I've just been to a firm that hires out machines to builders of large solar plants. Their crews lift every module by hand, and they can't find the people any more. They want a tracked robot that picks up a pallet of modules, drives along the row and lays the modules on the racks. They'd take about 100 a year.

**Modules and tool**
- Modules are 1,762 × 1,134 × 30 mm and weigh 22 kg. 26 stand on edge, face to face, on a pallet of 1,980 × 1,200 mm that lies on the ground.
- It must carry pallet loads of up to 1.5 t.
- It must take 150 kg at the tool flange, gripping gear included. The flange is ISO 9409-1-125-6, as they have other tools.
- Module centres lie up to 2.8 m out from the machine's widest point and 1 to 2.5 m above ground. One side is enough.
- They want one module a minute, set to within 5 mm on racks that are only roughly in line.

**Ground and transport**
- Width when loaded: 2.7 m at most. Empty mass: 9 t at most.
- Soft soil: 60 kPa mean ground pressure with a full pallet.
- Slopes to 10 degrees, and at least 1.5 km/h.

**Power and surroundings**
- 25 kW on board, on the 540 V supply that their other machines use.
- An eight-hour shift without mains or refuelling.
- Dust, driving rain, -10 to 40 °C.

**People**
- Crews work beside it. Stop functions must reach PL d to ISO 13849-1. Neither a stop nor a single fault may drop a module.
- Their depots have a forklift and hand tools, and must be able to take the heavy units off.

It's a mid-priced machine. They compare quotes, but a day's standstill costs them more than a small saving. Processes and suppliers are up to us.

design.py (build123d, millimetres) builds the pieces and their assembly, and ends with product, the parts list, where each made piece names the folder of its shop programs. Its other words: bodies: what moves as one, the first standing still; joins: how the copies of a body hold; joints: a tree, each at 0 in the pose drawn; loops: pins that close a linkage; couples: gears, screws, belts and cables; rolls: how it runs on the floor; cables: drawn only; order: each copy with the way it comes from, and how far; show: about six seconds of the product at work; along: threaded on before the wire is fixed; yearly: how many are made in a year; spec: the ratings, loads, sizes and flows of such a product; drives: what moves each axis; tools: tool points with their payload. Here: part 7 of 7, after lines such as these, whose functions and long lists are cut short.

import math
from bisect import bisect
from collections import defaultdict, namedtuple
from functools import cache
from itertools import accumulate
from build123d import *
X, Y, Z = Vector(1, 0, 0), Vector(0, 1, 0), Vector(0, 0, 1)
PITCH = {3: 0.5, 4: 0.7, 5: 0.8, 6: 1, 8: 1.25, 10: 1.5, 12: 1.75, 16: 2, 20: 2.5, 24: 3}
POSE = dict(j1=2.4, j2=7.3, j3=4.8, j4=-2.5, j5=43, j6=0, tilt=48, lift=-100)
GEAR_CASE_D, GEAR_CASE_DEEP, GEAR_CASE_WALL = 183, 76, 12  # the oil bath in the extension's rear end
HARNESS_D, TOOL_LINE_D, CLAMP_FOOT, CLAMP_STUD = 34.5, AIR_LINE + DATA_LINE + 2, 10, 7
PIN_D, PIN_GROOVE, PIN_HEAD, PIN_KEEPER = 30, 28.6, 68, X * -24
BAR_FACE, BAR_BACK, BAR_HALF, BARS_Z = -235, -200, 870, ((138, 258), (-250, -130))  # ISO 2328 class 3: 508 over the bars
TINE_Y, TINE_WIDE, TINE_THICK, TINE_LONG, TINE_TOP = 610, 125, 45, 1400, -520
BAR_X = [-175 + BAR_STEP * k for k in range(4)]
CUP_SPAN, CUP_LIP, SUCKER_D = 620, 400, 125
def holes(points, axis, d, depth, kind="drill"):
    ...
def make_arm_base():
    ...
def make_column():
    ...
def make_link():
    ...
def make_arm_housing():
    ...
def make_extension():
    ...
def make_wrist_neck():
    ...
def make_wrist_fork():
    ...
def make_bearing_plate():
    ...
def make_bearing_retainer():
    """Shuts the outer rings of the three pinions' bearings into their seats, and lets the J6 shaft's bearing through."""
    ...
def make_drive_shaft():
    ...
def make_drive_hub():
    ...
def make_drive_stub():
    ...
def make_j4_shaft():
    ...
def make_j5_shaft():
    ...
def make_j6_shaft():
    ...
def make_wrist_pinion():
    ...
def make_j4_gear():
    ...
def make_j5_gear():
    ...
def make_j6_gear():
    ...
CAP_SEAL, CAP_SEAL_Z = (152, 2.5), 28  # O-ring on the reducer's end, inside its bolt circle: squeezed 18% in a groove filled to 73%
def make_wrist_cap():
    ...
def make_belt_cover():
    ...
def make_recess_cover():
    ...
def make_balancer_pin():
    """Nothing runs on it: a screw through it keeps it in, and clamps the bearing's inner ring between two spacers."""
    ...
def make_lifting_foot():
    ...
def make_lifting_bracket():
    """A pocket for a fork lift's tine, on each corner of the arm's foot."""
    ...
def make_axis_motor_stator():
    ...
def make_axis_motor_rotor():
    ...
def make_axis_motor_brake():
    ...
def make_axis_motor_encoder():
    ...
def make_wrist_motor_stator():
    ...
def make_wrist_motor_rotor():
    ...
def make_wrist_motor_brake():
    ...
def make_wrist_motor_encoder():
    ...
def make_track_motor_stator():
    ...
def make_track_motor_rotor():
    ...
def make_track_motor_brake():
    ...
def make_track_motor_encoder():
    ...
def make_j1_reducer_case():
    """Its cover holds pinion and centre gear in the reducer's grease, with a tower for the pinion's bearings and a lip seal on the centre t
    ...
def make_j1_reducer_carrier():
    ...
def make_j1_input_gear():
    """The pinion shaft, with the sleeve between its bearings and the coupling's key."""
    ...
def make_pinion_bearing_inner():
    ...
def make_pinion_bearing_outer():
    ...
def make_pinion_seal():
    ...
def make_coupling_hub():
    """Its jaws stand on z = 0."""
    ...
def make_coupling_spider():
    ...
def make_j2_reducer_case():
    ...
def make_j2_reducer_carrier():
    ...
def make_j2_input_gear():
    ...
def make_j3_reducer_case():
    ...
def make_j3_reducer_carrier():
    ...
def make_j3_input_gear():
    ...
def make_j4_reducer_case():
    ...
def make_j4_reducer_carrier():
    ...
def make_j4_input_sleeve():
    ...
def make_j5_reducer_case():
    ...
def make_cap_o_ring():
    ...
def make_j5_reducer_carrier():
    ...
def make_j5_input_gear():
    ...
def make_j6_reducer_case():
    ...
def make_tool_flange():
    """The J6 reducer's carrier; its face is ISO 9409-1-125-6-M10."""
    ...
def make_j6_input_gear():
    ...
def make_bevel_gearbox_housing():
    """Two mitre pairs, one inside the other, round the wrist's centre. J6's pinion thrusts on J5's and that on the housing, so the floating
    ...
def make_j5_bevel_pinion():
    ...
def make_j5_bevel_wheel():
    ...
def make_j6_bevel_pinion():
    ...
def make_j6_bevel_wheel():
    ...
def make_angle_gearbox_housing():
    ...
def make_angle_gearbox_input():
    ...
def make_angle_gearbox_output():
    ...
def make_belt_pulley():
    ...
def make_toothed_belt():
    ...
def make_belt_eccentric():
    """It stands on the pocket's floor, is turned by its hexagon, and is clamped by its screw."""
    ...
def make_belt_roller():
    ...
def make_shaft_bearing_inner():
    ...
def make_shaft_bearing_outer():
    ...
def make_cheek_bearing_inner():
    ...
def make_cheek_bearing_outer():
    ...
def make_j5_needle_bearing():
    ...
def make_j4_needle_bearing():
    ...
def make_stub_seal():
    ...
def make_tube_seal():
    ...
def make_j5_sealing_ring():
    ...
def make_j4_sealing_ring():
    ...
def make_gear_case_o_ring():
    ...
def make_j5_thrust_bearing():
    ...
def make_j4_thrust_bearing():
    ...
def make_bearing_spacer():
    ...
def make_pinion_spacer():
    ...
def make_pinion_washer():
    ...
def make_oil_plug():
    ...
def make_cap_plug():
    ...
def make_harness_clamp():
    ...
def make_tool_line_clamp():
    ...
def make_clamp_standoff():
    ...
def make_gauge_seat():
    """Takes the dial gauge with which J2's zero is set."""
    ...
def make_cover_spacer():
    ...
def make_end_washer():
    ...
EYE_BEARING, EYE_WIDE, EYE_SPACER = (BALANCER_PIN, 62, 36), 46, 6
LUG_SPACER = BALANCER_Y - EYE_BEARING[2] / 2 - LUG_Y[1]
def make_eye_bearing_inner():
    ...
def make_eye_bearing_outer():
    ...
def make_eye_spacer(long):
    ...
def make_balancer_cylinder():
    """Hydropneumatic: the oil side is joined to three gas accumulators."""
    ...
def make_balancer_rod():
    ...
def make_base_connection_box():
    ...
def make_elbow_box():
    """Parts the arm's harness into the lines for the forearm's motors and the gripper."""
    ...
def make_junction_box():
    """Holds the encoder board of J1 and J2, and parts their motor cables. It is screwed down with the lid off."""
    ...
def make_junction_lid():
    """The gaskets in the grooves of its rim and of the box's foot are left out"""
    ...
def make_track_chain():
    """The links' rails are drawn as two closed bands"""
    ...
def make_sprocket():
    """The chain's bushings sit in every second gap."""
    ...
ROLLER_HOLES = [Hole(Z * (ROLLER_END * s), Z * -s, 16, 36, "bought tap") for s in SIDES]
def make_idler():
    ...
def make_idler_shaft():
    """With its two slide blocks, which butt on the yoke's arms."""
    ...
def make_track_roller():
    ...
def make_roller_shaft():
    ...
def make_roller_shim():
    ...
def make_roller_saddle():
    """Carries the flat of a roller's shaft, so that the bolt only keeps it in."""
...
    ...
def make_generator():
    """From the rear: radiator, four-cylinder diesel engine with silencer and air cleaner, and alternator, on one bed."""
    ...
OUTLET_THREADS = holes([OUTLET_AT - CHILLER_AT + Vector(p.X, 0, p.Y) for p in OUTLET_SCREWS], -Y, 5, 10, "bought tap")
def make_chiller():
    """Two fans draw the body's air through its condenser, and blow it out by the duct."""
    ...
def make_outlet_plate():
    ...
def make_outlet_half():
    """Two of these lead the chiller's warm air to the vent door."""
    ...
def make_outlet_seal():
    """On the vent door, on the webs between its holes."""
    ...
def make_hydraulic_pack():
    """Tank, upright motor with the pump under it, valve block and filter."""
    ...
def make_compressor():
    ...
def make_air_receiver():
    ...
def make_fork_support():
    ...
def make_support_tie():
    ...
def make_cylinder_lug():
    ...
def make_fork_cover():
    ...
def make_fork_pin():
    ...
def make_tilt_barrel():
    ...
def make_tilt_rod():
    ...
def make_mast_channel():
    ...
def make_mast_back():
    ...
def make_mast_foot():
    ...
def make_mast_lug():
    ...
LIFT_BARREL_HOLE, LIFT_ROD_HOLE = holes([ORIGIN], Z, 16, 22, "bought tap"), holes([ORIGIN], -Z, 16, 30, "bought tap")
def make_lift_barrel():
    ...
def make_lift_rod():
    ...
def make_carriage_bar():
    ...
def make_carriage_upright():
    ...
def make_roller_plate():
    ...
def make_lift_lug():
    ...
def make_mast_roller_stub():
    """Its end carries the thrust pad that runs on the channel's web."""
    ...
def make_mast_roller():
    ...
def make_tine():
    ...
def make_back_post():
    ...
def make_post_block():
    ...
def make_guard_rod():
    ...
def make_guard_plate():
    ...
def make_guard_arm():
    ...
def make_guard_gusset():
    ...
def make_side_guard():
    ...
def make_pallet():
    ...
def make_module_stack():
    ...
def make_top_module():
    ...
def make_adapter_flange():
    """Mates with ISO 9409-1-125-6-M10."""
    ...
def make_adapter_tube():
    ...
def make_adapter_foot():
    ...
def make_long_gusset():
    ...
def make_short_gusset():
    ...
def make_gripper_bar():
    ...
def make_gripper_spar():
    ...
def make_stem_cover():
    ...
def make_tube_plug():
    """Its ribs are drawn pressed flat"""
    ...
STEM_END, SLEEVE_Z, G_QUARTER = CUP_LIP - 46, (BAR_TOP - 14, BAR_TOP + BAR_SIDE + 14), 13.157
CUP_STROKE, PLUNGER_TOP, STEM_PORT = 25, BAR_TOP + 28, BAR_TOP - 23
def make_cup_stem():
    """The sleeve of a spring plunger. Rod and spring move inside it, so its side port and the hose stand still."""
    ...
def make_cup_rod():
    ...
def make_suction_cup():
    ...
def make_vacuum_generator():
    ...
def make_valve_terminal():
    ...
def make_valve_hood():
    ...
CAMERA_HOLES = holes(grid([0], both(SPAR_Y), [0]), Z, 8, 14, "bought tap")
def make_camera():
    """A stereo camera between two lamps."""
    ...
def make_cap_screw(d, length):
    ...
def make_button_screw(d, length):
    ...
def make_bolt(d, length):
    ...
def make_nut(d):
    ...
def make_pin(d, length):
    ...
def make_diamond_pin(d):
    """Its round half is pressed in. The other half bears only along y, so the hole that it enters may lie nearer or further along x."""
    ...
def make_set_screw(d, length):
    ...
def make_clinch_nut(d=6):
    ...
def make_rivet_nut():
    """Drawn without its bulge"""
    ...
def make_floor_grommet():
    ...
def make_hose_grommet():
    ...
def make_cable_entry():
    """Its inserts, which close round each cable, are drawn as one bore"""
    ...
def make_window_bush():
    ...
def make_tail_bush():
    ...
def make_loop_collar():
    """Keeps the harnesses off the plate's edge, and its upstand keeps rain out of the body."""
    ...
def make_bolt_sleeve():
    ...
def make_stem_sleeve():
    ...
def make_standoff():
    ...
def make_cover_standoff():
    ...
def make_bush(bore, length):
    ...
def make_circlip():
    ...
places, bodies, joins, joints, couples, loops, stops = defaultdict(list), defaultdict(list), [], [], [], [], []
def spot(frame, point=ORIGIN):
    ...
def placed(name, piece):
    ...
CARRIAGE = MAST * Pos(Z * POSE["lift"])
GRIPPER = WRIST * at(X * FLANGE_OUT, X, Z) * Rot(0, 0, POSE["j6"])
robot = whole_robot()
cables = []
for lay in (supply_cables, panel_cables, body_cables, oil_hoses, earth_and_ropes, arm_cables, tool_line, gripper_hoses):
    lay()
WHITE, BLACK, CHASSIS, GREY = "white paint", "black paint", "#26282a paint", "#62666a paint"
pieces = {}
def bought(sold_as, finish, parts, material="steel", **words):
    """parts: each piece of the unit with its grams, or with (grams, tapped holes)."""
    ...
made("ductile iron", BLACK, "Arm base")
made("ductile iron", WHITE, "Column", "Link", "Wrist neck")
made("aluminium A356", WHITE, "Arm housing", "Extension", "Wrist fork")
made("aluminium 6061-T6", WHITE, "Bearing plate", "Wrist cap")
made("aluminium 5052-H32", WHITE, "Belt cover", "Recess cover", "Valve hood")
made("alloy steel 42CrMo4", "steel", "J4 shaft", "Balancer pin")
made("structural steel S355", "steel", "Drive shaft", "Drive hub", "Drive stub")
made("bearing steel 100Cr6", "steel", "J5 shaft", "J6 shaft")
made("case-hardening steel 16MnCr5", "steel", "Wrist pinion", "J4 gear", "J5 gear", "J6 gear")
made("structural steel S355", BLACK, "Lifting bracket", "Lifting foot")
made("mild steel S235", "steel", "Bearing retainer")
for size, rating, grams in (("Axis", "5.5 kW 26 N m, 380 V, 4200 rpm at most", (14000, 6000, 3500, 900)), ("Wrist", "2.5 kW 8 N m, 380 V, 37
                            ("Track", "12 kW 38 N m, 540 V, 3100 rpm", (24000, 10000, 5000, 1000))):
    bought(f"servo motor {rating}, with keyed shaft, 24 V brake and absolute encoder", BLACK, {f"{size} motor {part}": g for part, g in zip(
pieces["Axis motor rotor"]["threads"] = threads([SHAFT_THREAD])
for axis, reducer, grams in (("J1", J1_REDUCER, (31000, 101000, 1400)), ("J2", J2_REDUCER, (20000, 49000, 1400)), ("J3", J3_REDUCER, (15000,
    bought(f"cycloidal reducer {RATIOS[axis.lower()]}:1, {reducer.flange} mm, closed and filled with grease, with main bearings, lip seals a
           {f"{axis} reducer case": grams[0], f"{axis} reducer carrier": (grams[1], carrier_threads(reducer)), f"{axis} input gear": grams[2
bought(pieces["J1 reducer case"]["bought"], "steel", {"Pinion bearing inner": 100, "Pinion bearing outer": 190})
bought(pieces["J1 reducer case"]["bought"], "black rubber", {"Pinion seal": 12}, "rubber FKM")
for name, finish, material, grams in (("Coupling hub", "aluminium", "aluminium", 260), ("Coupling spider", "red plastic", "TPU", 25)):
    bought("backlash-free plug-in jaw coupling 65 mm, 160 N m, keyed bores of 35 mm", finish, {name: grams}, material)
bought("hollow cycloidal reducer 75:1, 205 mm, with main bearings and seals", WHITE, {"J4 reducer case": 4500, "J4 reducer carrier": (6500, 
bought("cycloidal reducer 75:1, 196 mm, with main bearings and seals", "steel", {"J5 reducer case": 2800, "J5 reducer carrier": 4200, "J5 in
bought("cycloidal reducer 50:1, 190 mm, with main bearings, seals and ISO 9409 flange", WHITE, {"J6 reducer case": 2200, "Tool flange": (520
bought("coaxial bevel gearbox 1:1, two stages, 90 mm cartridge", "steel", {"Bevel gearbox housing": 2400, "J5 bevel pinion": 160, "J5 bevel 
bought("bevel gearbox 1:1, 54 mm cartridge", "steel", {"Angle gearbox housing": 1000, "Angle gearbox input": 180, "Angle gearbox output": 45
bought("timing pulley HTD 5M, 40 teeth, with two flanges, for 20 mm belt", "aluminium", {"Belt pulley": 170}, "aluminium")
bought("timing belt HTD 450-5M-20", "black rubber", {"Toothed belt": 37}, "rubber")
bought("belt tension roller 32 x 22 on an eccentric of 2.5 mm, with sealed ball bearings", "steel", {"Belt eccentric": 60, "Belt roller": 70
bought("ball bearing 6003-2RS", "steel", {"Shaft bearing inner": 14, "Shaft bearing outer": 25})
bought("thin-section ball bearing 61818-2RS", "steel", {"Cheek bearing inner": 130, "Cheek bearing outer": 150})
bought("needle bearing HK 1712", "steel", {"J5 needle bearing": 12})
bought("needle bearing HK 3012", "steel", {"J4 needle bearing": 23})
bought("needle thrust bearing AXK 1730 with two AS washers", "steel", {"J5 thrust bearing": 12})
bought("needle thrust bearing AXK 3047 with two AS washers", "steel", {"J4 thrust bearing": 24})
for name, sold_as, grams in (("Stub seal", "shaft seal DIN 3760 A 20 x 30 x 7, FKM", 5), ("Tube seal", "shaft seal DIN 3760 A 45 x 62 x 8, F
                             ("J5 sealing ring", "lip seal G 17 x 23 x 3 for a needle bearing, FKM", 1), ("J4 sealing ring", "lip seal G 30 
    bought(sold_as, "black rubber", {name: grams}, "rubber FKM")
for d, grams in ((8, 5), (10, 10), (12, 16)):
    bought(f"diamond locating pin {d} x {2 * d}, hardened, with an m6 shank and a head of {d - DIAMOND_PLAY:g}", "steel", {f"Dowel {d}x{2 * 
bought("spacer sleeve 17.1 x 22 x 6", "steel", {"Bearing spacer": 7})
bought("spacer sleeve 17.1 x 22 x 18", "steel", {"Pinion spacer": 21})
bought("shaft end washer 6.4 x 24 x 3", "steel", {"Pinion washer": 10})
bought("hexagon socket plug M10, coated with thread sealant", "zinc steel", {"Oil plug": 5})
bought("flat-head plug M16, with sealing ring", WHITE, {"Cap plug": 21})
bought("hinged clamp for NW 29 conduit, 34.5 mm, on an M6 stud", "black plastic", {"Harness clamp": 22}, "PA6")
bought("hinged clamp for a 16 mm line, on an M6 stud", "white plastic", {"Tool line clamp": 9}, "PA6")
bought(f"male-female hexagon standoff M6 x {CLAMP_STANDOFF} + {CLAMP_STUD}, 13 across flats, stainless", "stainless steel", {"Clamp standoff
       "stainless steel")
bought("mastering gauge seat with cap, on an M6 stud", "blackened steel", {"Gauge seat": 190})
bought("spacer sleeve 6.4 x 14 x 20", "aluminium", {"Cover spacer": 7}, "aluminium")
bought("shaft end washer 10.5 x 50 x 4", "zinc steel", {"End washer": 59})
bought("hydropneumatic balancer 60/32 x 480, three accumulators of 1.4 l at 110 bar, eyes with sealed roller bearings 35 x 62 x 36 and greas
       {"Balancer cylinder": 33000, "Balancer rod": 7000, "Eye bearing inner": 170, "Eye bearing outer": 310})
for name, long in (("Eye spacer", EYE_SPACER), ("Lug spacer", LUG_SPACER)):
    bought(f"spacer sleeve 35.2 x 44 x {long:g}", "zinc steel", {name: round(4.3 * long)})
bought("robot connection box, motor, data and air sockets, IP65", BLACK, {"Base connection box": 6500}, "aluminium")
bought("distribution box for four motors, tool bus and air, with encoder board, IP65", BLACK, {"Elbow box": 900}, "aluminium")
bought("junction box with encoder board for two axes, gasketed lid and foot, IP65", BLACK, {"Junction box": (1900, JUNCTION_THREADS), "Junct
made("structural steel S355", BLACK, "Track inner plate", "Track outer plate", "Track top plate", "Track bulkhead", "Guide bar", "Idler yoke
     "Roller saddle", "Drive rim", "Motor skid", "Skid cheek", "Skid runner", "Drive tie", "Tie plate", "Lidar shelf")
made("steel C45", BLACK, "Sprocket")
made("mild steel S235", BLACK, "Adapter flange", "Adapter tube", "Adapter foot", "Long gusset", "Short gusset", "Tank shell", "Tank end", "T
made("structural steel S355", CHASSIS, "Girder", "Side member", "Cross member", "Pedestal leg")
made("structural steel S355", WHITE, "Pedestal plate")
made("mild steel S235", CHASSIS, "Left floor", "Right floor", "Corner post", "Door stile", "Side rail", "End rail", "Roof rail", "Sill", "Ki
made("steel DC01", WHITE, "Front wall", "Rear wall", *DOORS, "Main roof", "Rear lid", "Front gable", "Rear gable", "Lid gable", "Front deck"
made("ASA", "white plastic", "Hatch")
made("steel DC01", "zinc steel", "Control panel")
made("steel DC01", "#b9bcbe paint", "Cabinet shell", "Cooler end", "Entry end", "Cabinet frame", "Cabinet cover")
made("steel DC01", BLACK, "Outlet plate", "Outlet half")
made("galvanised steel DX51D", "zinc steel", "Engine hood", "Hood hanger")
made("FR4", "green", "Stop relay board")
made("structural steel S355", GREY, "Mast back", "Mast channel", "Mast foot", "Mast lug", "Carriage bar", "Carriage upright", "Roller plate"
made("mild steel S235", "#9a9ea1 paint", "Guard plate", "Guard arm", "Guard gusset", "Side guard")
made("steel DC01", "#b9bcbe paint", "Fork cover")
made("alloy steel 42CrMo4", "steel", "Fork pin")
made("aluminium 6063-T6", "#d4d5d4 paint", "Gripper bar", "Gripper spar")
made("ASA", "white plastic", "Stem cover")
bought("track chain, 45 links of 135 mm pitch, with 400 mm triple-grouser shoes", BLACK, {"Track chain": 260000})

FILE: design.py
bought("planetary final drive gearbox 120:1, 6500 N m, with taper rollers and face seal", BLACK, {"Final drive spindle": (42000, SPINDLE_HOLES), "Final drive hub": (52000, HUB_HOLES), "Final drive input": 5500})
bought("track tensioner, 45 kN recoil spring with grease cylinder", BLACK, {"Track tensioner": (21000, TENSIONER_HOLES)})
bought("track roller 110 mm for a chain of 135 mm pitch, on a hardened 50 mm shaft, oil-filled, with floating face seals", BLACK, {"Track roller": 7100, "Roller shaft": (5000, ROLLER_HOLES)})
bought("track idler 352 mm for a chain of 135 mm pitch, with slide blocks, oil-filled, with floating face seals", BLACK, {"Idler": 36000, "Idler shaft": 10500})
bought("shim washer 17 x 36 x 1", "steel", {"Roller shim": 6})
bought("wrapped composite bush 30 x 34 x 30", "tin-plated steel", {"Pivot bush": 45})
bought("shaft circlip DIN 471 30 x 1.5, groove 28.6 x 1.6", "blackened spring steel", {"Circlip": 3.2}, "spring steel", flexible=True)
bought("double-acting hydraulic cylinder 63/35 x 500, long eyes with self-lubricating bushes for 30 mm pins, 180 bar, with load-holding valve and position sensor", BLACK, {"Tilt barrel": 9500, "Tilt rod": 6400})
bought("double-acting hydraulic cylinder 50/32 x 500, tapped ends, 180 bar, with load-holding valve and position sensor", BLACK, {"Lift barrel": (5600, LIFT_BARREL_HOLE), "Lift rod": (4000, LIFT_ROD_HOLE)})
pieces["Tilt rod"]["finish"] = pieces["Lift rod"]["finish"] = "chrome"
bought("combined mast bearing 85 mm on a weld-in stub", "steel", {"Mast roller stub": 900, "Mast roller": 1200})
bought("forged fork tine 125 x 45 x 1400, with ISO 2328 class 3 hooks, ordered with a drop of 315", "#303234 paint", {"Tine": 92000})
bought("weld-on concealed door hinge, 110 degrees", "zinc steel", {"Hinge hook": 70, "Hinge leaf": (45, HINGE_HOLES)})
bought("flush quarter-turn T-handle latch with detent and key lock, 78 mm", "#8b8e90 paint", {"Latch housing": 230, "Latch handle": (80, LATCH_THREAD)}, "zinc")
bought("latch tongue 52 mm with run-in ramps, for an 8 mm square", "zinc steel", {"Latch tongue": 36})
bought("emergency stop button 22 mm, 40 mm head, twist release, 2 NC", "black plastic", {"Stop button body": 14, "Stop button head": 14, "Stop button nut": 4, "Stop button contacts": 28}, "PA6")
pieces["Stop button head"]["finish"] = "red plastic"
bought("LED work lamp 24 V 60 W, IP67", "#a9acae paint", {"Work lamp": 700}, "aluminium")
bought("satellite receiver with radio link and two-channel remote stop output, 24 V 5 W, IP67", "white plastic", {"Radio box": 600}, "ASA")
bought("bow handle 120 mm", "#8b8e90 paint", {"Lid handle": 90}, "aluminium")
bought("beacon with sounder 24 V 8 W", "#3a3a34 plastic", {"Beacon": 520}, "PC")
bought("cup anemometer 24 V, 4-20 mA", "black plastic", {"Anemometer": 380}, "PC")
bought("safety lidar scanner 24 V 7 W, with two stop outputs, IP67", "#8b8e90 paint", {"Lidar": 620}, "aluminium")
bought("ultrasonic sensor M20 x 1.5, 24 V", "black plastic", {"Sonar": 30}, "PBT")
bought("weld-in neck for a 50 mm filler hose, with level sender and suction pipe", "zinc steel", {"Tank filler": 1100})
bought("wall filler for a 50 mm hose, with lockable vented cap", "zinc steel", {"Fuel filler": 650})
bought("double-walled exhaust wall outlet 50 mm, with heat guard", "stainless steel", {"Exhaust outlet": 900}, "stainless steel")
bought("four-pole DC disconnector 1000 V 160 A, with early-break auxiliary contacts and padlockable handle, enclosed, IP65", "red plastic", {"Main isolator": 2200}, "PA6")
bought("extract fan 350 mm, 24 V 250 W, 0.6 m3/s at 100 Pa, with finger guard and rain louvre, IP68", "black plastic", {"Extract fan": 3400}, "PA6")
bought("air/water heat exchanger for cabinets, 1000 W cooling, with 24 V fan and mounting gasket, IP65", "#b9bcbe paint", {"Cabinet cooler": 9000})
bought("split cable entry plate, with a sealing insert for each cable and a gasket, IP65", "black plastic", {"Entry plate": 450}, "PA6")
bought("reset push button 22 mm, 1 NO, IP65", "#2a55c0 plastic", {"Reset button": 24, "Reset button nut": 4}, "PA6")
for name, sold_as, finish, grams in (
        ("Generator", "diesel generator 25 kW, 400 V three-phase, with breaker, energise-to-run fuel valve, radiator, pusher fan, lagged silencer and rubber mounts", "#3f5d7a paint", 520000), ("Traction battery", "LFP battery pack 540 V 40 kWh, liquid cooled, with BMS, thermistors and fuse, IP67", "#4a4d50 paint", 390000),
        ("Chiller", "chiller for battery and cabinet 540 V 3 kW, with two fans and pump, electrics IP65", "#b9bcbe paint", (68000, OUTLET_THREADS)), ("Hydraulic pack", "hydraulic power pack 380 V 7.5 kW, speed-controlled, 24 l/min at 160 bar, relief at 180 bar, 40 l, with proportional valves and two enabling valves in series, IP65", "#2f4f8f paint", 125000),
        ("Compressor", "oil-free compressor 380 V 2.2 kW, 8 bar, with pressure switch, self-draining separator and membrane dryer, IP65", "#b9bcbe paint", 46000), ("Air receiver", "air receiver 30 l, 10 bar, with safety valve and regulator", "#2f4f8f paint", 22000),
        ("Track controller", "motor controller 540 V, 60 A peak, with 24 V control supply, two-channel safe torque off and brake output, IP67", "aluminium", 9000), ("High-voltage box", "high-voltage box 540 V 150 A, with contactors, fuses, precharge, insulation monitor and service plug, IP67", "#c8641e paint", 24000),
        ("Converter", "DC converter 540 V to 24 V, 100 A, IP67", "aluminium", 4500), ("Buffer battery", "AGM battery 24 V 40 Ah, with fuse box and lockable master switch, IP65", "black plastic", 24000),
        ("Inverter", "inverter 540 V to 380 V three-phase, 25 kVA, with a breaker for each outlet, IP65", "#b9bcbe paint", 62000), ("Charger", "battery charger 400 V three-phase to 540 V, 25 kW, IP67", "aluminium", 34000),
        ("Braking resistor", "braking resistor 22 ohm, 1 kW, in a finned aluminium case, with thermal switch, IP65", "aluminium", 5500),
        ("Servo drive", "servo drive 380 V, 40 A peak, with DC link terminals, brake chopper, 24 V control supply, two-channel safe torque off and brake output", "#4a4d50 plastic", 5200), ("Arm computer", "robot controller 24 V 120 W, EtherCAT", "#4a4d50 paint", 8000),
        ("Vision computer", "vehicle and vision computer 24 V 150 W, with CAN and digital inputs and outputs", "aluminium", 4200), ("Main contactors", "two contactors in series 380 V 50 A, 24 V coils, with mirror contacts", "#b9bcbe plastic", 3600),
        ("Safety controller", "safety controller 24 V 8 W, PL e, with test pulses, monitored reset and feedback inputs", "#e0b800 plastic", 700),
        ("Fuse block", "24 V distributor 40 A, with electronic fuses for six outlets", "#b9bcbe plastic", 600)):
    bought(sold_as, finish, {name: grams})
bought("level compensator M20 x 1.5, 25 mm stroke, with inner spring, side port for 6 mm hose in the sleeve, and G1/4 rod", "stainless steel", {"Cup stem": 150, "Cup rod": 130}, "stainless steel")
bought("flat suction cup 125 mm, silicone on an aluminium plate, G1/4", "#2238a8 rubber", {"Suction cup": 190}, "silicone")
bought("multi-stage vacuum generator 6 bar, with check valve, vacuum switch, and a blow-off valve on the cups' side of the check valve", "#8f8c92 paint", {"Vacuum generator": 750}, "aluminium")
bought("valve terminal 24 V, six valves, with fieldbus node", "#3a3c3e plastic", {"Valve terminal": 820}, "aluminium")
bought("3D camera 24 V 20 W with two LED lamps, IP65", "#a9acae paint", {"Camera": (1700, CAMERA_HOLES)}, "aluminium")
bought("square tube plug 60 x 60", "white plastic", {"Tube plug": 20}, "LDPE")
bought("rivet nut M5, reduced head", "zinc steel", {"Rivet nut": (1.5, holes([Z * 4], Z, 5, 7.5, "bought tap"))})
bought("spacer sleeve 8.4 x 12 x 57", "zinc steel", {"Bolt sleeve": 26})
bought("spacer sleeve 20.5 x 25 x 57", "aluminium", {"Stem sleeve": 25}, "aluminium")
for name, sold_as, grams in (("Hose grommet", "grommet for a 14 mm hole in 3 mm sheet", 1), ("Floor grommet", "grommet for a 60 mm hole in 10 mm plate", 17), ("Window bush", "cable bush for a 56 mm hole", 11),
                             ("Cable entry", "split cable entry for a 100 mm hole", 280), ("Tail bush", "split bush for NW 29 conduit in a 56 mm hole", 60), ("Loop collar", "collar grommet for a 200 mm hole", 750)):
    bought(sold_as, "black rubber", {name: grams}, "rubber")
bought("self-adhesive EPDM foam strip 60 x 6", "black rubber", {"Door seal": 45}, "foam")
bought("push-in buffer 14 x 12, for a 6 mm hole in 2 mm sheet", "#d4d5d4 rubber", {"Door buffer": 2}, "rubber EPDM")
for name, grams in (("Step seal", 39), ("Deck seal", 20), ("Pedestal seal", 31), ("Roof seal", 18), ("Duct seal", 35)):
    bought(f"self-adhesive closed-cell EPDM foam strip 18 x 6, cut to length for the {name.lower()}", "black rubber", {name: grams}, "foam")
bought("self-adhesive closed-cell EPDM foam strip 40 x 7.5", "black rubber", {"Eaves seal": 125}, "foam")
bought("self-adhesive closed-cell EPDM foam strip 18 x 7", "black rubber", {"Cabinet seal": 73}, "foam")
bought("self-adhesive closed-cell EPDM foam strip 10 x 6", "black rubber", {"Outlet seal": 15}, "foam")
bought("self-adhesive EPDM strip 24 x 2", "black rubber", {"Hatch gasket": 210}, "rubber EPDM")
bought("module pallet 1980 x 1200", "#cf9560 paint", {"Pallet": 26000}, "pine", prop=True)
bought("25 photovoltaic modules 1762 x 1134 x 30, stacked on edge", "#c9c2c4 paint", {"Module stack": 550000}, "aluminium", prop=True)
bought("photovoltaic module 1762 x 1134 x 30", "#26252e paint", {"Top module": 22000}, "aluminium", prop=True)
for name, male, d, pitch, zs in (("Stop button body", True, 22, 1.5, (-13, -0.5)), ("Stop button nut", False, 22, 1.5, (-8, -2)), ("Sonar", True, 20, 1.5, (-40, 0)), ("Cup stem", True, 20, 1.5, SLEEVE_Z),
                                 ("Cup rod", True, G_QUARTER, 1.337, (STEM_END, STEM_END + 10)), ("Suction cup", False, G_QUARTER, 1.337, (0, 14)), ("Reset button", True, 22, 1.5, (-13, -0.5)),
                                 ("Reset button nut", False, 22, 1.5, (-8, -2)), ("Oil plug", True, 10, PITCH[10], (-10, 0)), ("Cap plug", True, 16, PITCH[16], (-9, 0)),
                                 *((name, True, 6, PITCH[6], (-CLAMP_STUD, 0)) for name in ("Harness clamp", "Tool line clamp", "Clamp standoff", "Gauge seat"))):
    pieces[name].setdefault("threads", []).append({"male": male, "d": d, "pitch": pitch, "from": [0, 0, zs[0]], "to": [0, 0, zs[1]]})
pieces.update({"Nut M20": {"bought": "ISO4035 M20x1.5"}, "Clinch nut": {"bought": "CLINCH M6"}, "Standoff": {"bought": "STANDOFF M3x10"}, "Gear case O-ring": {"bought": f"ORING {GEAR_CASE_D}x2.5"},
               "Cover standoff": {"bought": "STANDOFF M5x8"}, "Cap O-ring": {"bought": f"ORING {CAP_SEAL[0]}x{CAP_SEAL[1]}"}})

STANDARDS = {"Screw": "ISO4762", "Button screw": "ISO7380", "Bolt": "ISO4017", "Set screw": "ISO4026", "Nut": "ISO4032", "Stud": "STUD", "Dowel": "ISO2338", "Clinch nut": "CLINCH"}
for name in places:
    kind, _, size = name.rpartition(" ")
    if kind in STANDARDS and name not in pieces:
        pieces[name] = {"bought": f"{STANDARDS[kind]} {size}"}
for name in ("Screw M10x50", "Screw M8x40", "Screw M6x25"):  # painted with the forearm
    pieces[name]["finish"] = WHITE


if __name__ == "__main__":
    assembly = Compound(children=[
        *placed("Cross beam", make_cross_beam()),  # Cross beam
        *placed("Track inner plate", make_track_inner_plate()),  # Track inner plate
        *placed("Guide bar", make_guide_bar()),  # Guide bar
        *placed("Roller saddle", make_roller_saddle()),  # Roller saddle
        *placed("Track bulkhead", make_track_bulkhead()),  # Track bulkhead
        *placed("Track outer plate", make_track_outer_plate()),  # Track outer plate
        *placed("Track top plate", make_track_top_plate()),  # Track top plate
        *placed("Drive rim", make_drive_rim()),  # Drive rim
        *placed("Tie plate", make_tie_plate()),  # Tie plate
        *placed("Drive tie", make_drive_tie()),  # Drive tie
        *placed("Lidar shelf", make_lidar_shelf()),  # Lidar shelf
        *placed("Girder", make_girder()),  # Girder
        *placed("Apron boss", make_apron_boss()),  # Apron boss
        *placed("Apron", make_apron()),  # Apron
        *placed("Fork support", make_fork_support()),  # Fork support
        *placed("Cylinder lug", make_cylinder_lug()),  # Cylinder lug
        *placed("Support tie", make_support_tie()),  # Support tie
        *placed("Cross member", make_cross_member()),  # Cross member
        *placed("Side member", make_side_member()),  # Side member
        *placed("Left floor", make_left_floor()),  # Left floor
        *placed("Right floor", make_right_floor()),  # Right floor
        *placed("Pedestal leg", make_pedestal_leg()),  # Pedestal leg
        *placed("Corner post", make_corner_post()),  # Corner post
        *placed("Door stile", make_door_stile()),  # Door stile
        *placed("Side rail", make_side_rail()),  # Side rail
        *placed("Sill", make_sill()),  # Sill
        *placed("Kick plate", make_kick_plate()),  # Kick plate
        *placed("End rail", make_end_rail()),  # End rail
        *placed("Roof rail", make_roof_rail()),  # Roof rail
        *placed("Pedestal plate", make_pedestal_plate()),  # Pedestal plate
        *placed("Hinge hook", make_hinge_hook()),  # Hinge hook
        *placed("Hinge leaf", make_hinge_leaf()),  # Hinge leaf
        *placed("Floor grommet", make_floor_grommet()),  # Floor grommet
        *placed("Cable entry", make_cable_entry()),  # Cable entry
        *placed("Loop collar", make_loop_collar()),  # Loop collar
        *placed("Track roller", make_track_roller()),  # Track roller
        *placed("Roller shaft", make_roller_shaft()),  # Roller shaft
        *placed("Roller shim", make_roller_shim()),  # Roller shim
        *placed("Idler", make_idler()),  # Idler
        *placed("Idler shaft", make_idler_shaft()),  # Idler shaft
        *placed("Idler yoke", make_idler_yoke()),  # Idler yoke
        *placed("Track tensioner", make_track_tensioner()),  # Track tensioner
        *placed("Final drive spindle", make_final_drive_spindle()),  # Final drive spindle
        *placed("Final drive hub", make_final_drive_hub()),  # Final drive hub
        *placed("Final drive input", make_final_drive_input()),  # Final drive input
        *placed("Track motor stator", make_track_motor_stator()),  # Track motor stator
        *placed("Track motor rotor", make_track_motor_rotor()),  # Track motor rotor
        *placed("Track motor brake", make_track_motor_brake()),  # Track motor brake
        *placed("Track motor encoder", make_track_motor_encoder()),  # Track motor encoder
        *placed("Motor skid", make_motor_skid()),  # Motor skid
        *placed("Skid cheek", make_skid_cheek()),  # Skid cheek
        *placed("Skid runner", make_skid_runner()),  # Skid runner
        *placed("Sprocket", make_sprocket()),  # Sprocket
        *placed("Track chain", make_track_chain()),  # Track chain
        *placed("Tank shell", make_tank_shell()),  # Tank shell
        *placed("Tank end", make_tank_end()),  # Tank end
        *placed("Tank lid", make_tank_lid()),  # Tank lid
        *placed("Tank filler", make_tank_filler()),  # Tank filler
        *placed("High-voltage box", make_high_voltage_box()),  # High-voltage box
        *placed("Buffer battery", make_buffer_battery()),  # Buffer battery
        *placed("Converter", make_converter()),  # Converter
        *placed("Charger", make_charger()),  # Charger
        *placed("Braking resistor", make_braking_resistor()),  # Braking resistor
        *placed("Track controller", make_track_controller()),  # Track controller
        *placed("Air receiver", make_air_receiver()),  # Air receiver
        *placed("Compressor", make_compressor()),  # Compressor
        *placed("Hydraulic pack", make_hydraulic_pack()),  # Hydraulic pack
        *placed("Chiller", make_chiller()),  # Chiller
        *placed("Outlet plate", make_outlet_plate()),  # Outlet plate
        *placed("Outlet half", make_outlet_half()),  # Outlet half
        *placed("Outlet seal", make_outlet_seal()),  # Outlet seal
        *placed("Door buffer", make_door_buffer()),  # Door buffer
        *placed("Inverter", make_inverter()),  # Inverter
        *placed("Engine hood", make_engine_hood()),  # Engine hood
        *placed("Hood hanger", make_hood_hanger()),  # Hood hanger
        *placed("Generator", make_generator()),  # Generator
        *placed("Duct seal", make_duct_seal()),  # Duct seal
        *placed("Traction battery", make_traction_battery()),  # Traction battery
        *placed("Control panel", make_control_panel()),  # Control panel
        *placed("Standoff", make_standoff()),  # Standoff
        *placed("Stop relay board", make_stop_relay_board()),  # Stop relay board
        *placed("Servo drive", make_servo_drive()),  # Servo drive
        *placed("Arm computer", make_arm_computer()),  # Arm computer
        *placed("Vision computer", make_vision_computer()),  # Vision computer
        *placed("Main contactors", make_main_contactors()),  # Main contactors
        *placed("Safety controller", make_safety_controller()),  # Safety controller
        *placed("Fuse block", make_fuse_block()),  # Fuse block
        *placed("Cabinet shell", make_cabinet_shell()),  # Cabinet shell
        *placed("Cooler end", make_cooler_end()),  # Cooler end
        *placed("Entry end", make_entry_end()),  # Entry end
        *placed("Cabinet frame", make_cabinet_frame()),  # Cabinet frame
        *placed("Cover standoff", make_cover_standoff()),  # Cover standoff
        *placed("Cabinet seal", make_cabinet_seal()),  # Cabinet seal
        *placed("Entry plate", make_entry_plate()),  # Entry plate

        *placed("Cabinet cooler", make_cabinet_cooler()),  # Cabinet cooler
        *placed("Cabinet cover", make_cabinet_cover()),  # Cabinet cover
        *placed("Pivot bush", make_bush(PIN_D, 30)),  # Pivot bush
        *placed("Tilt barrel", make_tilt_barrel()),  # Tilt barrel
        *placed("Tilt rod", make_tilt_rod()),  # Tilt rod
        *placed("Fork pin", make_fork_pin()),  # Fork pin
        *placed("Circlip", make_circlip()),  # Circlip
        *placed("Mast back", make_mast_back()),  # Mast back
        *placed("Mast channel", make_mast_channel()),  # Mast channel
        *placed("Mast foot", make_mast_foot()),  # Mast foot
        *placed("Mast lug", make_mast_lug()),  # Mast lug
        *placed("Lift barrel", make_lift_barrel()),  # Lift barrel
        *placed("Lift rod", make_lift_rod()),  # Lift rod
        *placed("Carriage bar", make_carriage_bar()),  # Carriage bar
        *placed("Carriage upright", make_carriage_upright()),  # Carriage upright
        *placed("Lift lug", make_lift_lug()),  # Lift lug
        *placed("Roller plate", make_roller_plate()),  # Roller plate
        *placed("Mast roller", make_mast_roller()),  # Mast roller
        *placed("Mast roller stub", make_mast_roller_stub()),  # Mast roller stub
        *placed("Fork cover", make_fork_cover()),  # Fork cover
        *placed("Tine", make_tine()),  # Tine
        *placed("Back post", make_back_post()),  # Back post
        *placed("Post block", make_post_block()),  # Post block
        *placed("Guard plate", make_guard_plate()),  # Guard plate
        *placed("Guard rod", make_guard_rod()),  # Guard rod
        *placed("Guard arm", make_guard_arm()),  # Guard arm
        *placed("Guard gusset", make_guard_gusset()),  # Guard gusset
        *placed("Side guard", make_side_guard()),  # Side guard
        *placed("Column", make_column()),  # Column
        *placed("Harness clamp", make_harness_clamp()),  # Harness clamp
        *placed("Gauge seat", make_gauge_seat()),  # Gauge seat
        *placed("Window bush", make_window_bush()),  # Window bush
        *placed("Tail bush", make_tail_bush()),  # Tail bush
        *placed("J1 reducer case", make_j1_reducer_case()),  # J1 reducer case
        *placed("J1 reducer carrier", make_j1_reducer_carrier()),  # J1 reducer carrier
        *placed("J1 input gear", make_j1_input_gear()),  # J1 input gear
        *placed("Pinion bearing inner", make_pinion_bearing_inner()),  # Pinion bearing inner
        *placed("Pinion bearing outer", make_pinion_bearing_outer()),  # Pinion bearing outer
        *placed("Pinion seal", make_pinion_seal()),  # Pinion seal
        *placed("Coupling hub", make_coupling_hub()),  # Coupling hub
        *placed("Coupling spider", make_coupling_spider()),  # Coupling spider
        *placed("Axis motor stator", make_axis_motor_stator()),  # Axis motor stator
        *placed("Axis motor rotor", make_axis_motor_rotor()),  # Axis motor rotor
        *placed("Axis motor brake", make_axis_motor_brake()),  # Axis motor brake
        *placed("Axis motor encoder", make_axis_motor_encoder()),  # Axis motor encoder
        *placed("Junction box", make_junction_box()),  # Junction box
        *placed("Junction lid", make_junction_lid()),  # Junction lid
        *placed("Arm base", make_arm_base()),  # Arm base
        *placed("Base connection box", make_base_connection_box()),  # Base connection box
        *placed("Link", make_link()),  # Link
        *placed("J2 reducer case", make_j2_reducer_case()),  # J2 reducer case
        *placed("J2 reducer carrier", make_j2_reducer_carrier()),  # J2 reducer carrier
        *placed("J2 input gear", make_j2_input_gear()),  # J2 input gear
        *placed("Balancer cylinder", make_balancer_cylinder()),  # Balancer cylinder
        *placed("Balancer rod", make_balancer_rod()),  # Balancer rod
        *placed("Balancer pin", make_balancer_pin()),  # Balancer pin
        *placed("Eye bearing inner", make_eye_bearing_inner()),  # Eye bearing inner
        *placed("Eye bearing outer", make_eye_bearing_outer()),  # Eye bearing outer
        *placed("Eye spacer", make_eye_spacer(EYE_SPACER)),  # Eye spacer
        *placed("Lug spacer", make_eye_spacer(LUG_SPACER)),  # Lug spacer
        *placed("End washer", make_end_washer()),  # End washer
        *placed("Arm housing", make_arm_housing()),  # Arm housing
        *placed("J3 reducer case", make_j3_reducer_case()),  # J3 reducer case
        *placed("J3 reducer carrier", make_j3_reducer_carrier()),  # J3 reducer carrier
        *placed("J3 input gear", make_j3_input_gear()),  # J3 input gear
        *placed("Elbow box", make_elbow_box()),  # Elbow box
        *placed("Wrist motor stator", make_wrist_motor_stator()),  # Wrist motor stator
        *placed("Wrist motor rotor", make_wrist_motor_rotor()),  # Wrist motor rotor
        *placed("Wrist motor brake", make_wrist_motor_brake()),  # Wrist motor brake
        *placed("Wrist motor encoder", make_wrist_motor_encoder()),  # Wrist motor encoder
        *placed("Drive shaft", make_drive_shaft()),  # Drive shaft
        *placed("Drive hub", make_drive_hub()),  # Drive hub
        *placed("Drive stub", make_drive_stub()),  # Drive stub
        *placed("Bearing plate", make_bearing_plate()),  # Bearing plate
        *placed("Shaft bearing inner", make_shaft_bearing_inner()),  # Shaft bearing inner
        *placed("Shaft bearing outer", make_shaft_bearing_outer()),  # Shaft bearing outer
        *placed("Stub seal", make_stub_seal()),  # Stub seal
        *placed("Bearing retainer", make_bearing_retainer()),  # Bearing retainer
        *placed("Gear case O-ring", make_gear_case_o_ring()),  # Gear case O-ring
        *placed("Bearing spacer", make_bearing_spacer()),  # Bearing spacer
        *placed("Pinion spacer", make_pinion_spacer()),  # Pinion spacer
        *placed("Pinion washer", make_pinion_washer()),  # Pinion washer
        *placed("Wrist pinion", make_wrist_pinion()),  # Wrist pinion
        *placed("J6 shaft", make_j6_shaft()),  # J6 shaft
        *placed("J6 gear", make_j6_gear()),  # J6 gear
        *placed("J5 shaft", make_j5_shaft()),  # J5 shaft
        *placed("J5 gear", make_j5_gear()),  # J5 gear
        *placed("J5 needle bearing", make_j5_needle_bearing()),  # J5 needle bearing
        *placed("J5 sealing ring", make_j5_sealing_ring()),  # J5 sealing ring
        *placed("J5 thrust bearing", make_j5_thrust_bearing()),  # J5 thrust bearing
        *placed("J4 shaft", make_j4_shaft()),  # J4 shaft
        *placed("J4 gear", make_j4_gear()),  # J4 gear
        *placed("J4 needle bearing", make_j4_needle_bearing()),  # J4 needle bearing
        *placed("J4 sealing ring", make_j4_sealing_ring()),  # J4 sealing ring
        *placed("J4 thrust bearing", make_j4_thrust_bearing()),  # J4 thrust bearing
        *placed("Extension", make_extension()),  # Extension
        *placed("Tube seal", make_tube_seal()),  # Tube seal
        *placed("Oil plug", make_oil_plug()),  # Oil plug
        *placed("Tool line clamp", make_tool_line_clamp()),  # Tool line clamp
        *placed("Clamp standoff", make_clamp_standoff()),  # Clamp standoff
        *placed("J4 reducer case", make_j4_reducer_case()),  # J4 reducer case
        *placed("J4 reducer carrier", make_j4_reducer_carrier()),  # J4 reducer carrier
        *placed("J4 input sleeve", make_j4_input_sleeve()),  # J4 input sleeve
        *placed("Wrist fork", make_wrist_fork()),  # Wrist fork
        *placed("Wrist neck", make_wrist_neck()),  # Wrist neck
        *placed("J5 reducer case", make_j5_reducer_case()),  # J5 reducer case
        *placed("J5 reducer carrier", make_j5_reducer_carrier()),  # J5 reducer carrier
        *placed("J5 input gear", make_j5_input_gear()),  # J5 input gear
        *placed("Bevel gearbox housing", make_bevel_gearbox_housing()),  # Bevel gearbox housing
        *placed("J5 bevel wheel", make_j5_bevel_wheel()),  # J5 bevel wheel
        *placed("J6 bevel wheel", make_j6_bevel_wheel()),  # J6 bevel wheel
        *placed("J5 bevel pinion", make_j5_bevel_pinion()),  # J5 bevel pinion
        *placed("J6 bevel pinion", make_j6_bevel_pinion()),  # J6 bevel pinion
        *placed("Cheek bearing inner", make_cheek_bearing_inner()),  # Cheek bearing inner
        *placed("Cheek bearing outer", make_cheek_bearing_outer()),  # Cheek bearing outer
        *placed("Angle gearbox housing", make_angle_gearbox_housing()),  # Angle gearbox housing
        *placed("Angle gearbox input", make_angle_gearbox_input()),  # Angle gearbox input
        *placed("Angle gearbox output", make_angle_gearbox_output()),  # Angle gearbox output
        *placed("J6 reducer case", make_j6_reducer_case()),  # J6 reducer case
        *placed("Tool flange", make_tool_flange()),  # Tool flange
        *placed("J6 input gear", make_j6_input_gear()),  # J6 input gear
        *placed("Belt pulley", make_belt_pulley()),  # Belt pulley
        *placed("Toothed belt", make_toothed_belt()),  # Toothed belt
        *placed("Belt eccentric", make_belt_eccentric()),  # Belt eccentric
        *placed("Belt roller", make_belt_roller()),  # Belt roller
        *placed("Belt cover", make_belt_cover()),  # Belt cover
        *placed("Wrist cap", make_wrist_cap()),  # Wrist cap
        *placed("Cap O-ring", make_cap_o_ring()),  # Cap O-ring
        *placed("Cap plug", make_cap_plug()),  # Cap plug
        *placed("Cover spacer", make_cover_spacer()),  # Cover spacer
        *placed("Recess cover", make_recess_cover()),  # Recess cover
        *placed("Lifting bracket", make_lifting_bracket()),  # Lifting bracket
        *placed("Lifting foot", make_lifting_foot()),  # Lifting foot
        *placed("Gripper bar", make_gripper_bar()),  # Gripper bar
        *placed("Gripper spar", make_gripper_spar()),  # Gripper spar
        *placed("Bolt sleeve", make_bolt_sleeve()),  # Bolt sleeve
        *placed("Stem sleeve", make_stem_sleeve()),  # Stem sleeve
        *placed("Rivet nut", make_rivet_nut()),  # Rivet nut
        *placed("Hose grommet", make_hose_grommet()),  # Hose grommet
        *placed("Adapter flange", make_adapter_flange()),  # Adapter flange
        *placed("Adapter tube", make_adapter_tube()),  # Adapter tube
        *placed("Adapter foot", make_adapter_foot()),  # Adapter foot
        *placed("Long gusset", make_long_gusset()),  # Long gusset
        *placed("Short gusset", make_short_gusset()),  # Short gusset
        *placed("Dowel 10x20", make_diamond_pin(10)),  # Dowel 10x20
        *placed("Dowel 8x16", make_diamond_pin(8)),  # Dowel 8x16
        *placed("Dowel 12x24", make_diamond_pin(12)),  # Dowel 12x24
        *placed("Dowel 16x40", make_pin(16, 40)),  # Dowel 16x40
        *placed("Cup stem", make_cup_stem()),  # Cup stem
        *placed("Cup rod", make_cup_rod()),  # Cup rod
        *placed("Suction cup", make_suction_cup()),  # Suction cup
        *placed("Stem cover", make_stem_cover()),  # Stem cover
        *placed("Tube plug", make_tube_plug()),  # Tube plug
        *placed("Valve terminal", make_valve_terminal()),  # Valve terminal
        *placed("Valve hood", make_valve_hood()),  # Valve hood
        *placed("Camera", make_camera()),  # Camera
        *placed("Vacuum generator", make_vacuum_generator()),  # Vacuum generator
        *placed("Front wall", make_front_wall()),  # Front wall
        *placed("Sonar", make_sonar()),  # Sonar
        *placed("Rear wall", make_rear_wall()),  # Rear wall
        *placed("Duct half", make_duct_half()),  # Duct half
        *placed("Exhaust outlet", make_exhaust_outlet()),  # Exhaust outlet
        *placed("Fuel filler", make_fuel_filler()),  # Fuel filler
        *placed("Main isolator", make_main_isolator()),  # Main isolator
        *placed("Extract fan", make_extract_fan()),  # Extract fan
        *placed("Reset button", make_reset_button()),  # Reset button
        *placed("Reset button nut", make_stop_button_nut()),  # Reset button nut
        *placed("Door seal", make_door_seal()),  # Door seal
        *placed("Eaves seal", make_eaves_seal()),  # Eaves seal
        *placed("Roof seal", make_roof_seal()),  # Roof seal
        *placed("Step seal", make_step_seal()),  # Step seal
        *placed("Pedestal seal", make_pedestal_seal()),  # Pedestal seal
        *placed("Deck seal", make_deck_seal()),  # Deck seal
        *placed("Front left door", make_front_left_door()),  # Front left door
        *placed("Latch housing", make_latch_housing()),  # Latch housing
        *placed("Latch handle", make_latch_handle()),  # Latch handle
        *placed("Latch tongue", make_latch_tongue()),  # Latch tongue
        *placed("Rear left door", make_rear_left_door()),  # Rear left door
        *placed("Vent door", make_vent_door()),  # Vent door
        *placed("Rear right door", make_rear_right_door()),  # Rear right door
        *placed("Stop button body", make_stop_button_body()),  # Stop button body
        *placed("Stop button head", make_stop_button_head()),  # Stop button head
        *placed("Stop button nut", make_stop_button_nut()),  # Stop button nut
        *placed("Stop button contacts", make_stop_button_contacts()),  # Stop button contacts
        *placed("Main roof", make_main_roof()),  # Main roof
        *placed("Front gable", make_front_gable()),  # Front gable
        *placed("Clinch nut", make_clinch_nut()),  # Clinch nut
        *placed("Rear gable", make_rear_gable()),  # Rear gable
        *placed("Work lamp", make_work_lamp()),  # Work lamp
        *placed("Radio box", make_radio_box()),  # Radio box
        *placed("Rear lid", make_rear_lid()),  # Rear lid
        *placed("Lid gable", make_lid_gable()),  # Lid gable
        *placed("Beacon", make_beacon()),  # Beacon
        *placed("Lid handle", make_lid_handle()),  # Lid handle
        *placed("Front deck", make_front_deck()),  # Front deck
        *placed("Middle deck", make_middle_deck()),  # Middle deck
        *placed("Anemometer", make_anemometer()),  # Anemometer
        *placed("Lidar", make_lidar()),  # Lidar
        *placed("Hatch", make_hatch()),  # Hatch
        *placed("Hatch gasket", make_hatch_gasket()),  # Hatch gasket
        *placed("Pallet", make_pallet()),  # Pallet
        *placed("Module stack", make_module_stack()),  # Module stack
        *placed("Top module", make_top_module()),  # Top module
        *placed("Bolt M10x16", make_bolt(10, 16)),  # Bolt M10x16
        *placed("Bolt M12x25", make_bolt(12, 25)),  # Bolt M12x25
        *placed("Bolt M16x45", make_bolt(16, 45)),  # Bolt M16x45
        *placed("Bolt M24x70", make_bolt(24, 70)),  # Bolt M24x70
        *placed("Bolt M6x10", make_bolt(6, 10)),  # Bolt M6x10
        *placed("Bolt M8x16", make_bolt(8, 16)),  # Bolt M8x16
        *placed("Button screw M4x8", make_button_screw(4, 8)),  # Button screw M4x8
        *placed("Button screw M5x10", make_button_screw(5, 10)),  # Button screw M5x10
        *placed("Button screw M5x12", make_button_screw(5, 12)),  # Button screw M5x12
        *placed("Button screw M5x16", make_button_screw(5, 16)),  # Button screw M5x16
        *placed("Button screw M5x8", make_button_screw(5, 8)),  # Button screw M5x8
        *placed("Button screw M6x10", make_button_screw(6, 10)),  # Button screw M6x10
        *placed("Button screw M6x30", make_button_screw(6, 30)),  # Button screw M6x30
        *placed("Button screw M8x16", make_button_screw(8, 16)),  # Button screw M8x16
        *placed("Clinch nut M4", make_clinch_nut(4)),  # Clinch nut M4
        *placed("Clinch nut M5", make_clinch_nut(5)),  # Clinch nut M5
        *placed("Nut M20", make_nut(20)),  # Nut M20
        *placed("Nut M5", make_nut(5)),  # Nut M5
        *placed("Nut M6", make_nut(6)),  # Nut M6
        *placed("Nut M8", make_nut(8)),  # Nut M8
        *placed("Nut M10", make_nut(10)),  # Nut M10
        *placed("Screw M10x30", make_cap_screw(10, 30)),  # Screw M10x30
        *placed("Screw M10x50", make_cap_screw(10, 50)),  # Screw M10x50
        *placed("Screw M10x60", make_cap_screw(10, 60)),  # Screw M10x60
        *placed("Screw M10x120", make_cap_screw(10, 120)),  # Screw M10x120
        *placed("Screw M12x35", make_cap_screw(12, 35)),  # Screw M12x35
        *placed("Screw M12x40", make_cap_screw(12, 40)),  # Screw M12x40
        *placed("Screw M12x45", make_cap_screw(12, 45)),  # Screw M12x45
        *placed("Screw M12x55", make_cap_screw(12, 55)),  # Screw M12x55
        *placed("Screw M12x110", make_cap_screw(12, 110)),  # Screw M12x110
        *placed("Screw M12x220", make_cap_screw(12, 220)),  # Screw M12x220
        *placed("Screw M16x40", make_cap_screw(16, 40)),  # Screw M16x40
        *placed("Screw M16x50", make_cap_screw(16, 50)),  # Screw M16x50
        *placed("Screw M16x55", make_cap_screw(16, 55)),  # Screw M16x55
        *placed("Screw M3x8", make_cap_screw(3, 8)),  # Screw M3x8
        *placed("Screw M5x50", make_cap_screw(5, 50)),  # Screw M5x50
        *placed("Screw M6x14", make_cap_screw(6, 14)),  # Screw M6x14
        *placed("Screw M6x25", make_cap_screw(6, 25)),  # Screw M6x25
        *placed("Screw M6x35", make_cap_screw(6, 35)),  # Screw M6x35
        *placed("Screw M6x50", make_cap_screw(6, 50)),  # Screw M6x50
        *placed("Screw M8x25", make_cap_screw(8, 25)),  # Screw M8x25
        *placed("Screw M8x30", make_cap_screw(8, 30)),  # Screw M8x30
        *placed("Screw M8x35", make_cap_screw(8, 35)),  # Screw M8x35
        *placed("Screw M8x40", make_cap_screw(8, 40)),  # Screw M8x40
        *placed("Screw M8x60", make_cap_screw(8, 60)),  # Screw M8x60
        *placed("Screw M8x70", make_cap_screw(8, 70)),  # Screw M8x70
        *placed("Screw M8x80", make_cap_screw(8, 80)),  # Screw M8x80
        *placed("Set screw M10x25", make_set_screw(10, 25)),  # Set screw M10x25
        *placed("Set screw M6x12", make_set_screw(6, 12)),  # Set screw M6x12
        *placed("Stud M6x16", make_pin(6, 16)),  # Stud M6x16
        *placed("Stud M6x35", make_pin(6, 35)),  # Stud M6x35
    ])


# Joint, motor, and rated torque, peak torque and speed at the joint
DRIVES = [("j1", "Axis", 1, 4900, 8000, 105), ("j2", "Axis", 2, 5600, 14000, 98), ("j3", "Axis", 3, 4900, 7000, 105), ("j4", "Wrist", 1, 1000, 1300, 135), ("j5", "Wrist", 2, 1000, 1300, 130),
          ("j6", "Wrist", 3, 550, 700, 205), ("left track", "Track", 1, 4100, 6500, 153), ("right track", "Track", 2, 4100, 6500, 153)]
TURNS_WITH = {"j5": {"with": "j4"}, "j6": {"with": "j5"}}  # the wrist's shafts run through the joints before them

ARM_AXES = ("j1", "j2", "j3", "j4", "j5", "j6")
AT_RACK, SWUNG, OVER_PALLET, ON_MODULE = [POSE[axis] for axis in ARM_AXES], (92.3, 25, -5, 1.5, 90, -88.2), (92.3, 42, -4.7, 1.5, 94.7, -88.2), (92.5, 41.5, 9.9, 1.7, 80.5, -88.4)


def arm_to(angles, seconds):
    return {"move": {axis: round(angle - POSE[axis], 1) for axis, angle in zip(ARM_AXES, angles)}, "seconds": seconds}


product = {
    "name": "Tracked robot for laying photovoltaic modules",
    "yearly": 100,
    "pieces": pieces,
    "bodies": {"frame": bodies["frame"], **bodies},
    "joins": joins,
    "joints": joints,
    "couples": couples,
    "loops": loops,
    "drives": [*({"joint": axis, "by": [f"{size} motor stator-{k}", f"{size} motor rotor-{k}"], "rated": rated, "peak": peak, "speed": speed, "brake": True, **TURNS_WITH.get(axis, {})}
                 for axis, size, k, rated, peak, speed in DRIVES),
               # Tilt and lift each have two cylinders: the first is named, with the pair's rating, and their load-holding valves are the brake
               {"joint": "fork tilt", "by": ["Tilt barrel-1", "Tilt rod-1"], "rated": 20000, "peak": 23000, "speed": 5, "brake": True},
               {"joint": "fork lift", "by": ["Lift barrel-1", "Lift rod-1"], "rated": 60000, "peak": 68000, "speed": 100, "brake": True}],
    "tools": [{"on": "Tool flange-1", "at": spot(GRIPPER), "payload_kg": 150}, {"on": "Tine-1", "at": spot(CARRIAGE, (BAR_FACE - TINE_THICK - 600, 0, TINE_TOP)), "payload_kg": 1500}],
    "rolls": {"along": [1, 0, 0], "wheels": [["left track", "Sprocket-1"], ["right track", "Sprocket-2"]]},

    # Rails
    #   400 V three-phase, 36 A: generator to charger.
    #   540 V, 100 A: traction battery and charger, each through two poles of the main isolator on the rear wall, to the high-voltage box,
    #   and from its fuses to the inverter, two track controllers, chiller and converter.
    #   380 V three-phase, 38 A: inverter to the hydraulic pack (15 A), the compressor and, through the main contactors, the six servo drives.
    #   The six drives' joined DC links, 780 V and 35 A when braking: the last drive's chopper to the braking resistor, whose thermal switch answers in the same cable and stops the arm.
    #   24 V, 100 A: converter and buffer battery, through its master switch and fuses, to the extract fan (11 A), both track controllers' logic and brakes (2 A each) and the cabinet's fuse block (24 A).
    #   That feeds both computers, the safety controller, the stop relay board, the cabinet cooler's fan, and the six servo drives' logic and brakes (10 A), so a stop leaves bus and encoders alive.
    # Motors, with their brakes and encoders
    #   J1 to J6: servo drives 1 to 6 (40 A peak, with brake output), by a power and brake cable each to the base connection box. The encoders answer on the arm computer's bus.
    #   J1, J2: on, with that bus, by one harness through J1's bore to the junction box and its encoder board, then a power and brake cable and an encoder cable each.
    #   J3 to J6: likewise by a second harness through J1's bore and the link to the elbow box and its encoder board, then the same two cables each.
    #   Tracks: a track controller each (60 A peak), by a power and brake cable and an encoder cable through the floor.
    #   Tilt and lift cylinders: hoses from the hydraulic pack's valves. The chiller's fan and pump are fed with the chiller.
    # Sensors and signals
    #   Lidars, sonars, radios, anemometer, lamps and beacon: a 24 V line each to the vehicle computer, which also drives the tracks by CAN.
    #   Camera and valve terminal: the tool bus from the arm computer, with the air hose, through the second harness and the tool line.
    #   Each vacuum circuit has two valves of the terminal: one feeds the nozzle, the other blows air into the cups to let the module go.
    #   Valves with the cylinders' position sensors, generator, high-voltage box and battery: a CAN line each to the vehicle computer, which also sets the extract fan's speed.
    # Stop, category 3
    #   Both stop buttons, the remote's stop (carried by the crew at fork and rack) and the lidars: two channels each to the safety controller, whose test pulses find a short between them.
    #   Its two outputs hold one force-guided relay each on the stop relay board. Each relay feeds one main contactor, one of the two safe-torque-off inputs of all eight drives,
    #   which let their brakes fall, and one of the hydraulic pack's two enabling valves, so either channel alone stops everything. The vacuum stays on.
    #   The stop latches. The reset button, pressed and let go, clears it only if the relays' and contactors' break contacts have all closed and both outputs read back dead;
    #   nothing moves until the operator then gives the start on the remote.
    #   The front lidar looks under the fork, which clears its plane from 40 degrees of tilt on, or from 30 when half raised.
    #   Lower, to enter a pallet, the tracks only creep at 0.3 m/s, and only while the remote's button is held.
    # Isolation
    #   A further output of the safety controller, which the stop buttons and the remote's stop drop, runs through the isolator's auxiliary contacts and feeds the generator's fuel valve and starter relay,
    #   the charger's enable and the high-voltage box's contactor coils. Locked off, both 540 V sources are parted from the box, and the diesel stops and can't be started.
    # Earth
    #   Generator and high-voltage box, control panel, and each door: a strap to a bolt of its own in the floor, on bare metal. The other units and the motors: a core of their supply cables.
    "cables": cables,
    "order": robot.steps,
    "show": [arm_to(SWUNG, 1.2), arm_to(OVER_PALLET, 0.4), arm_to(ON_MODULE, 0.5), arm_to(OVER_PALLET, 0.5), arm_to(SWUNG, 0.4), arm_to(AT_RACK, 1.2),
             {"move": {"fork lift": 260, "fork tilt": -15}, "seconds": 1}, {"move": {"roll": -1150}, "seconds": 1.3}],
    "spec": {"grams": 8000000, "volts": 540, "watts": 25000, "mates": [["Adapter flange-1", "PCD 125"]],
             "flows": [{"of": "air", "bar": 0.6, "bore": 6, **{end: spot(GRIPPER, (BAR_X[0], CUP_SPAN / 2 - y, z)) for end, y, z in (("in", 0, CUP_LIP - 10), ("out", 7, STEM_PORT))}}]},
}
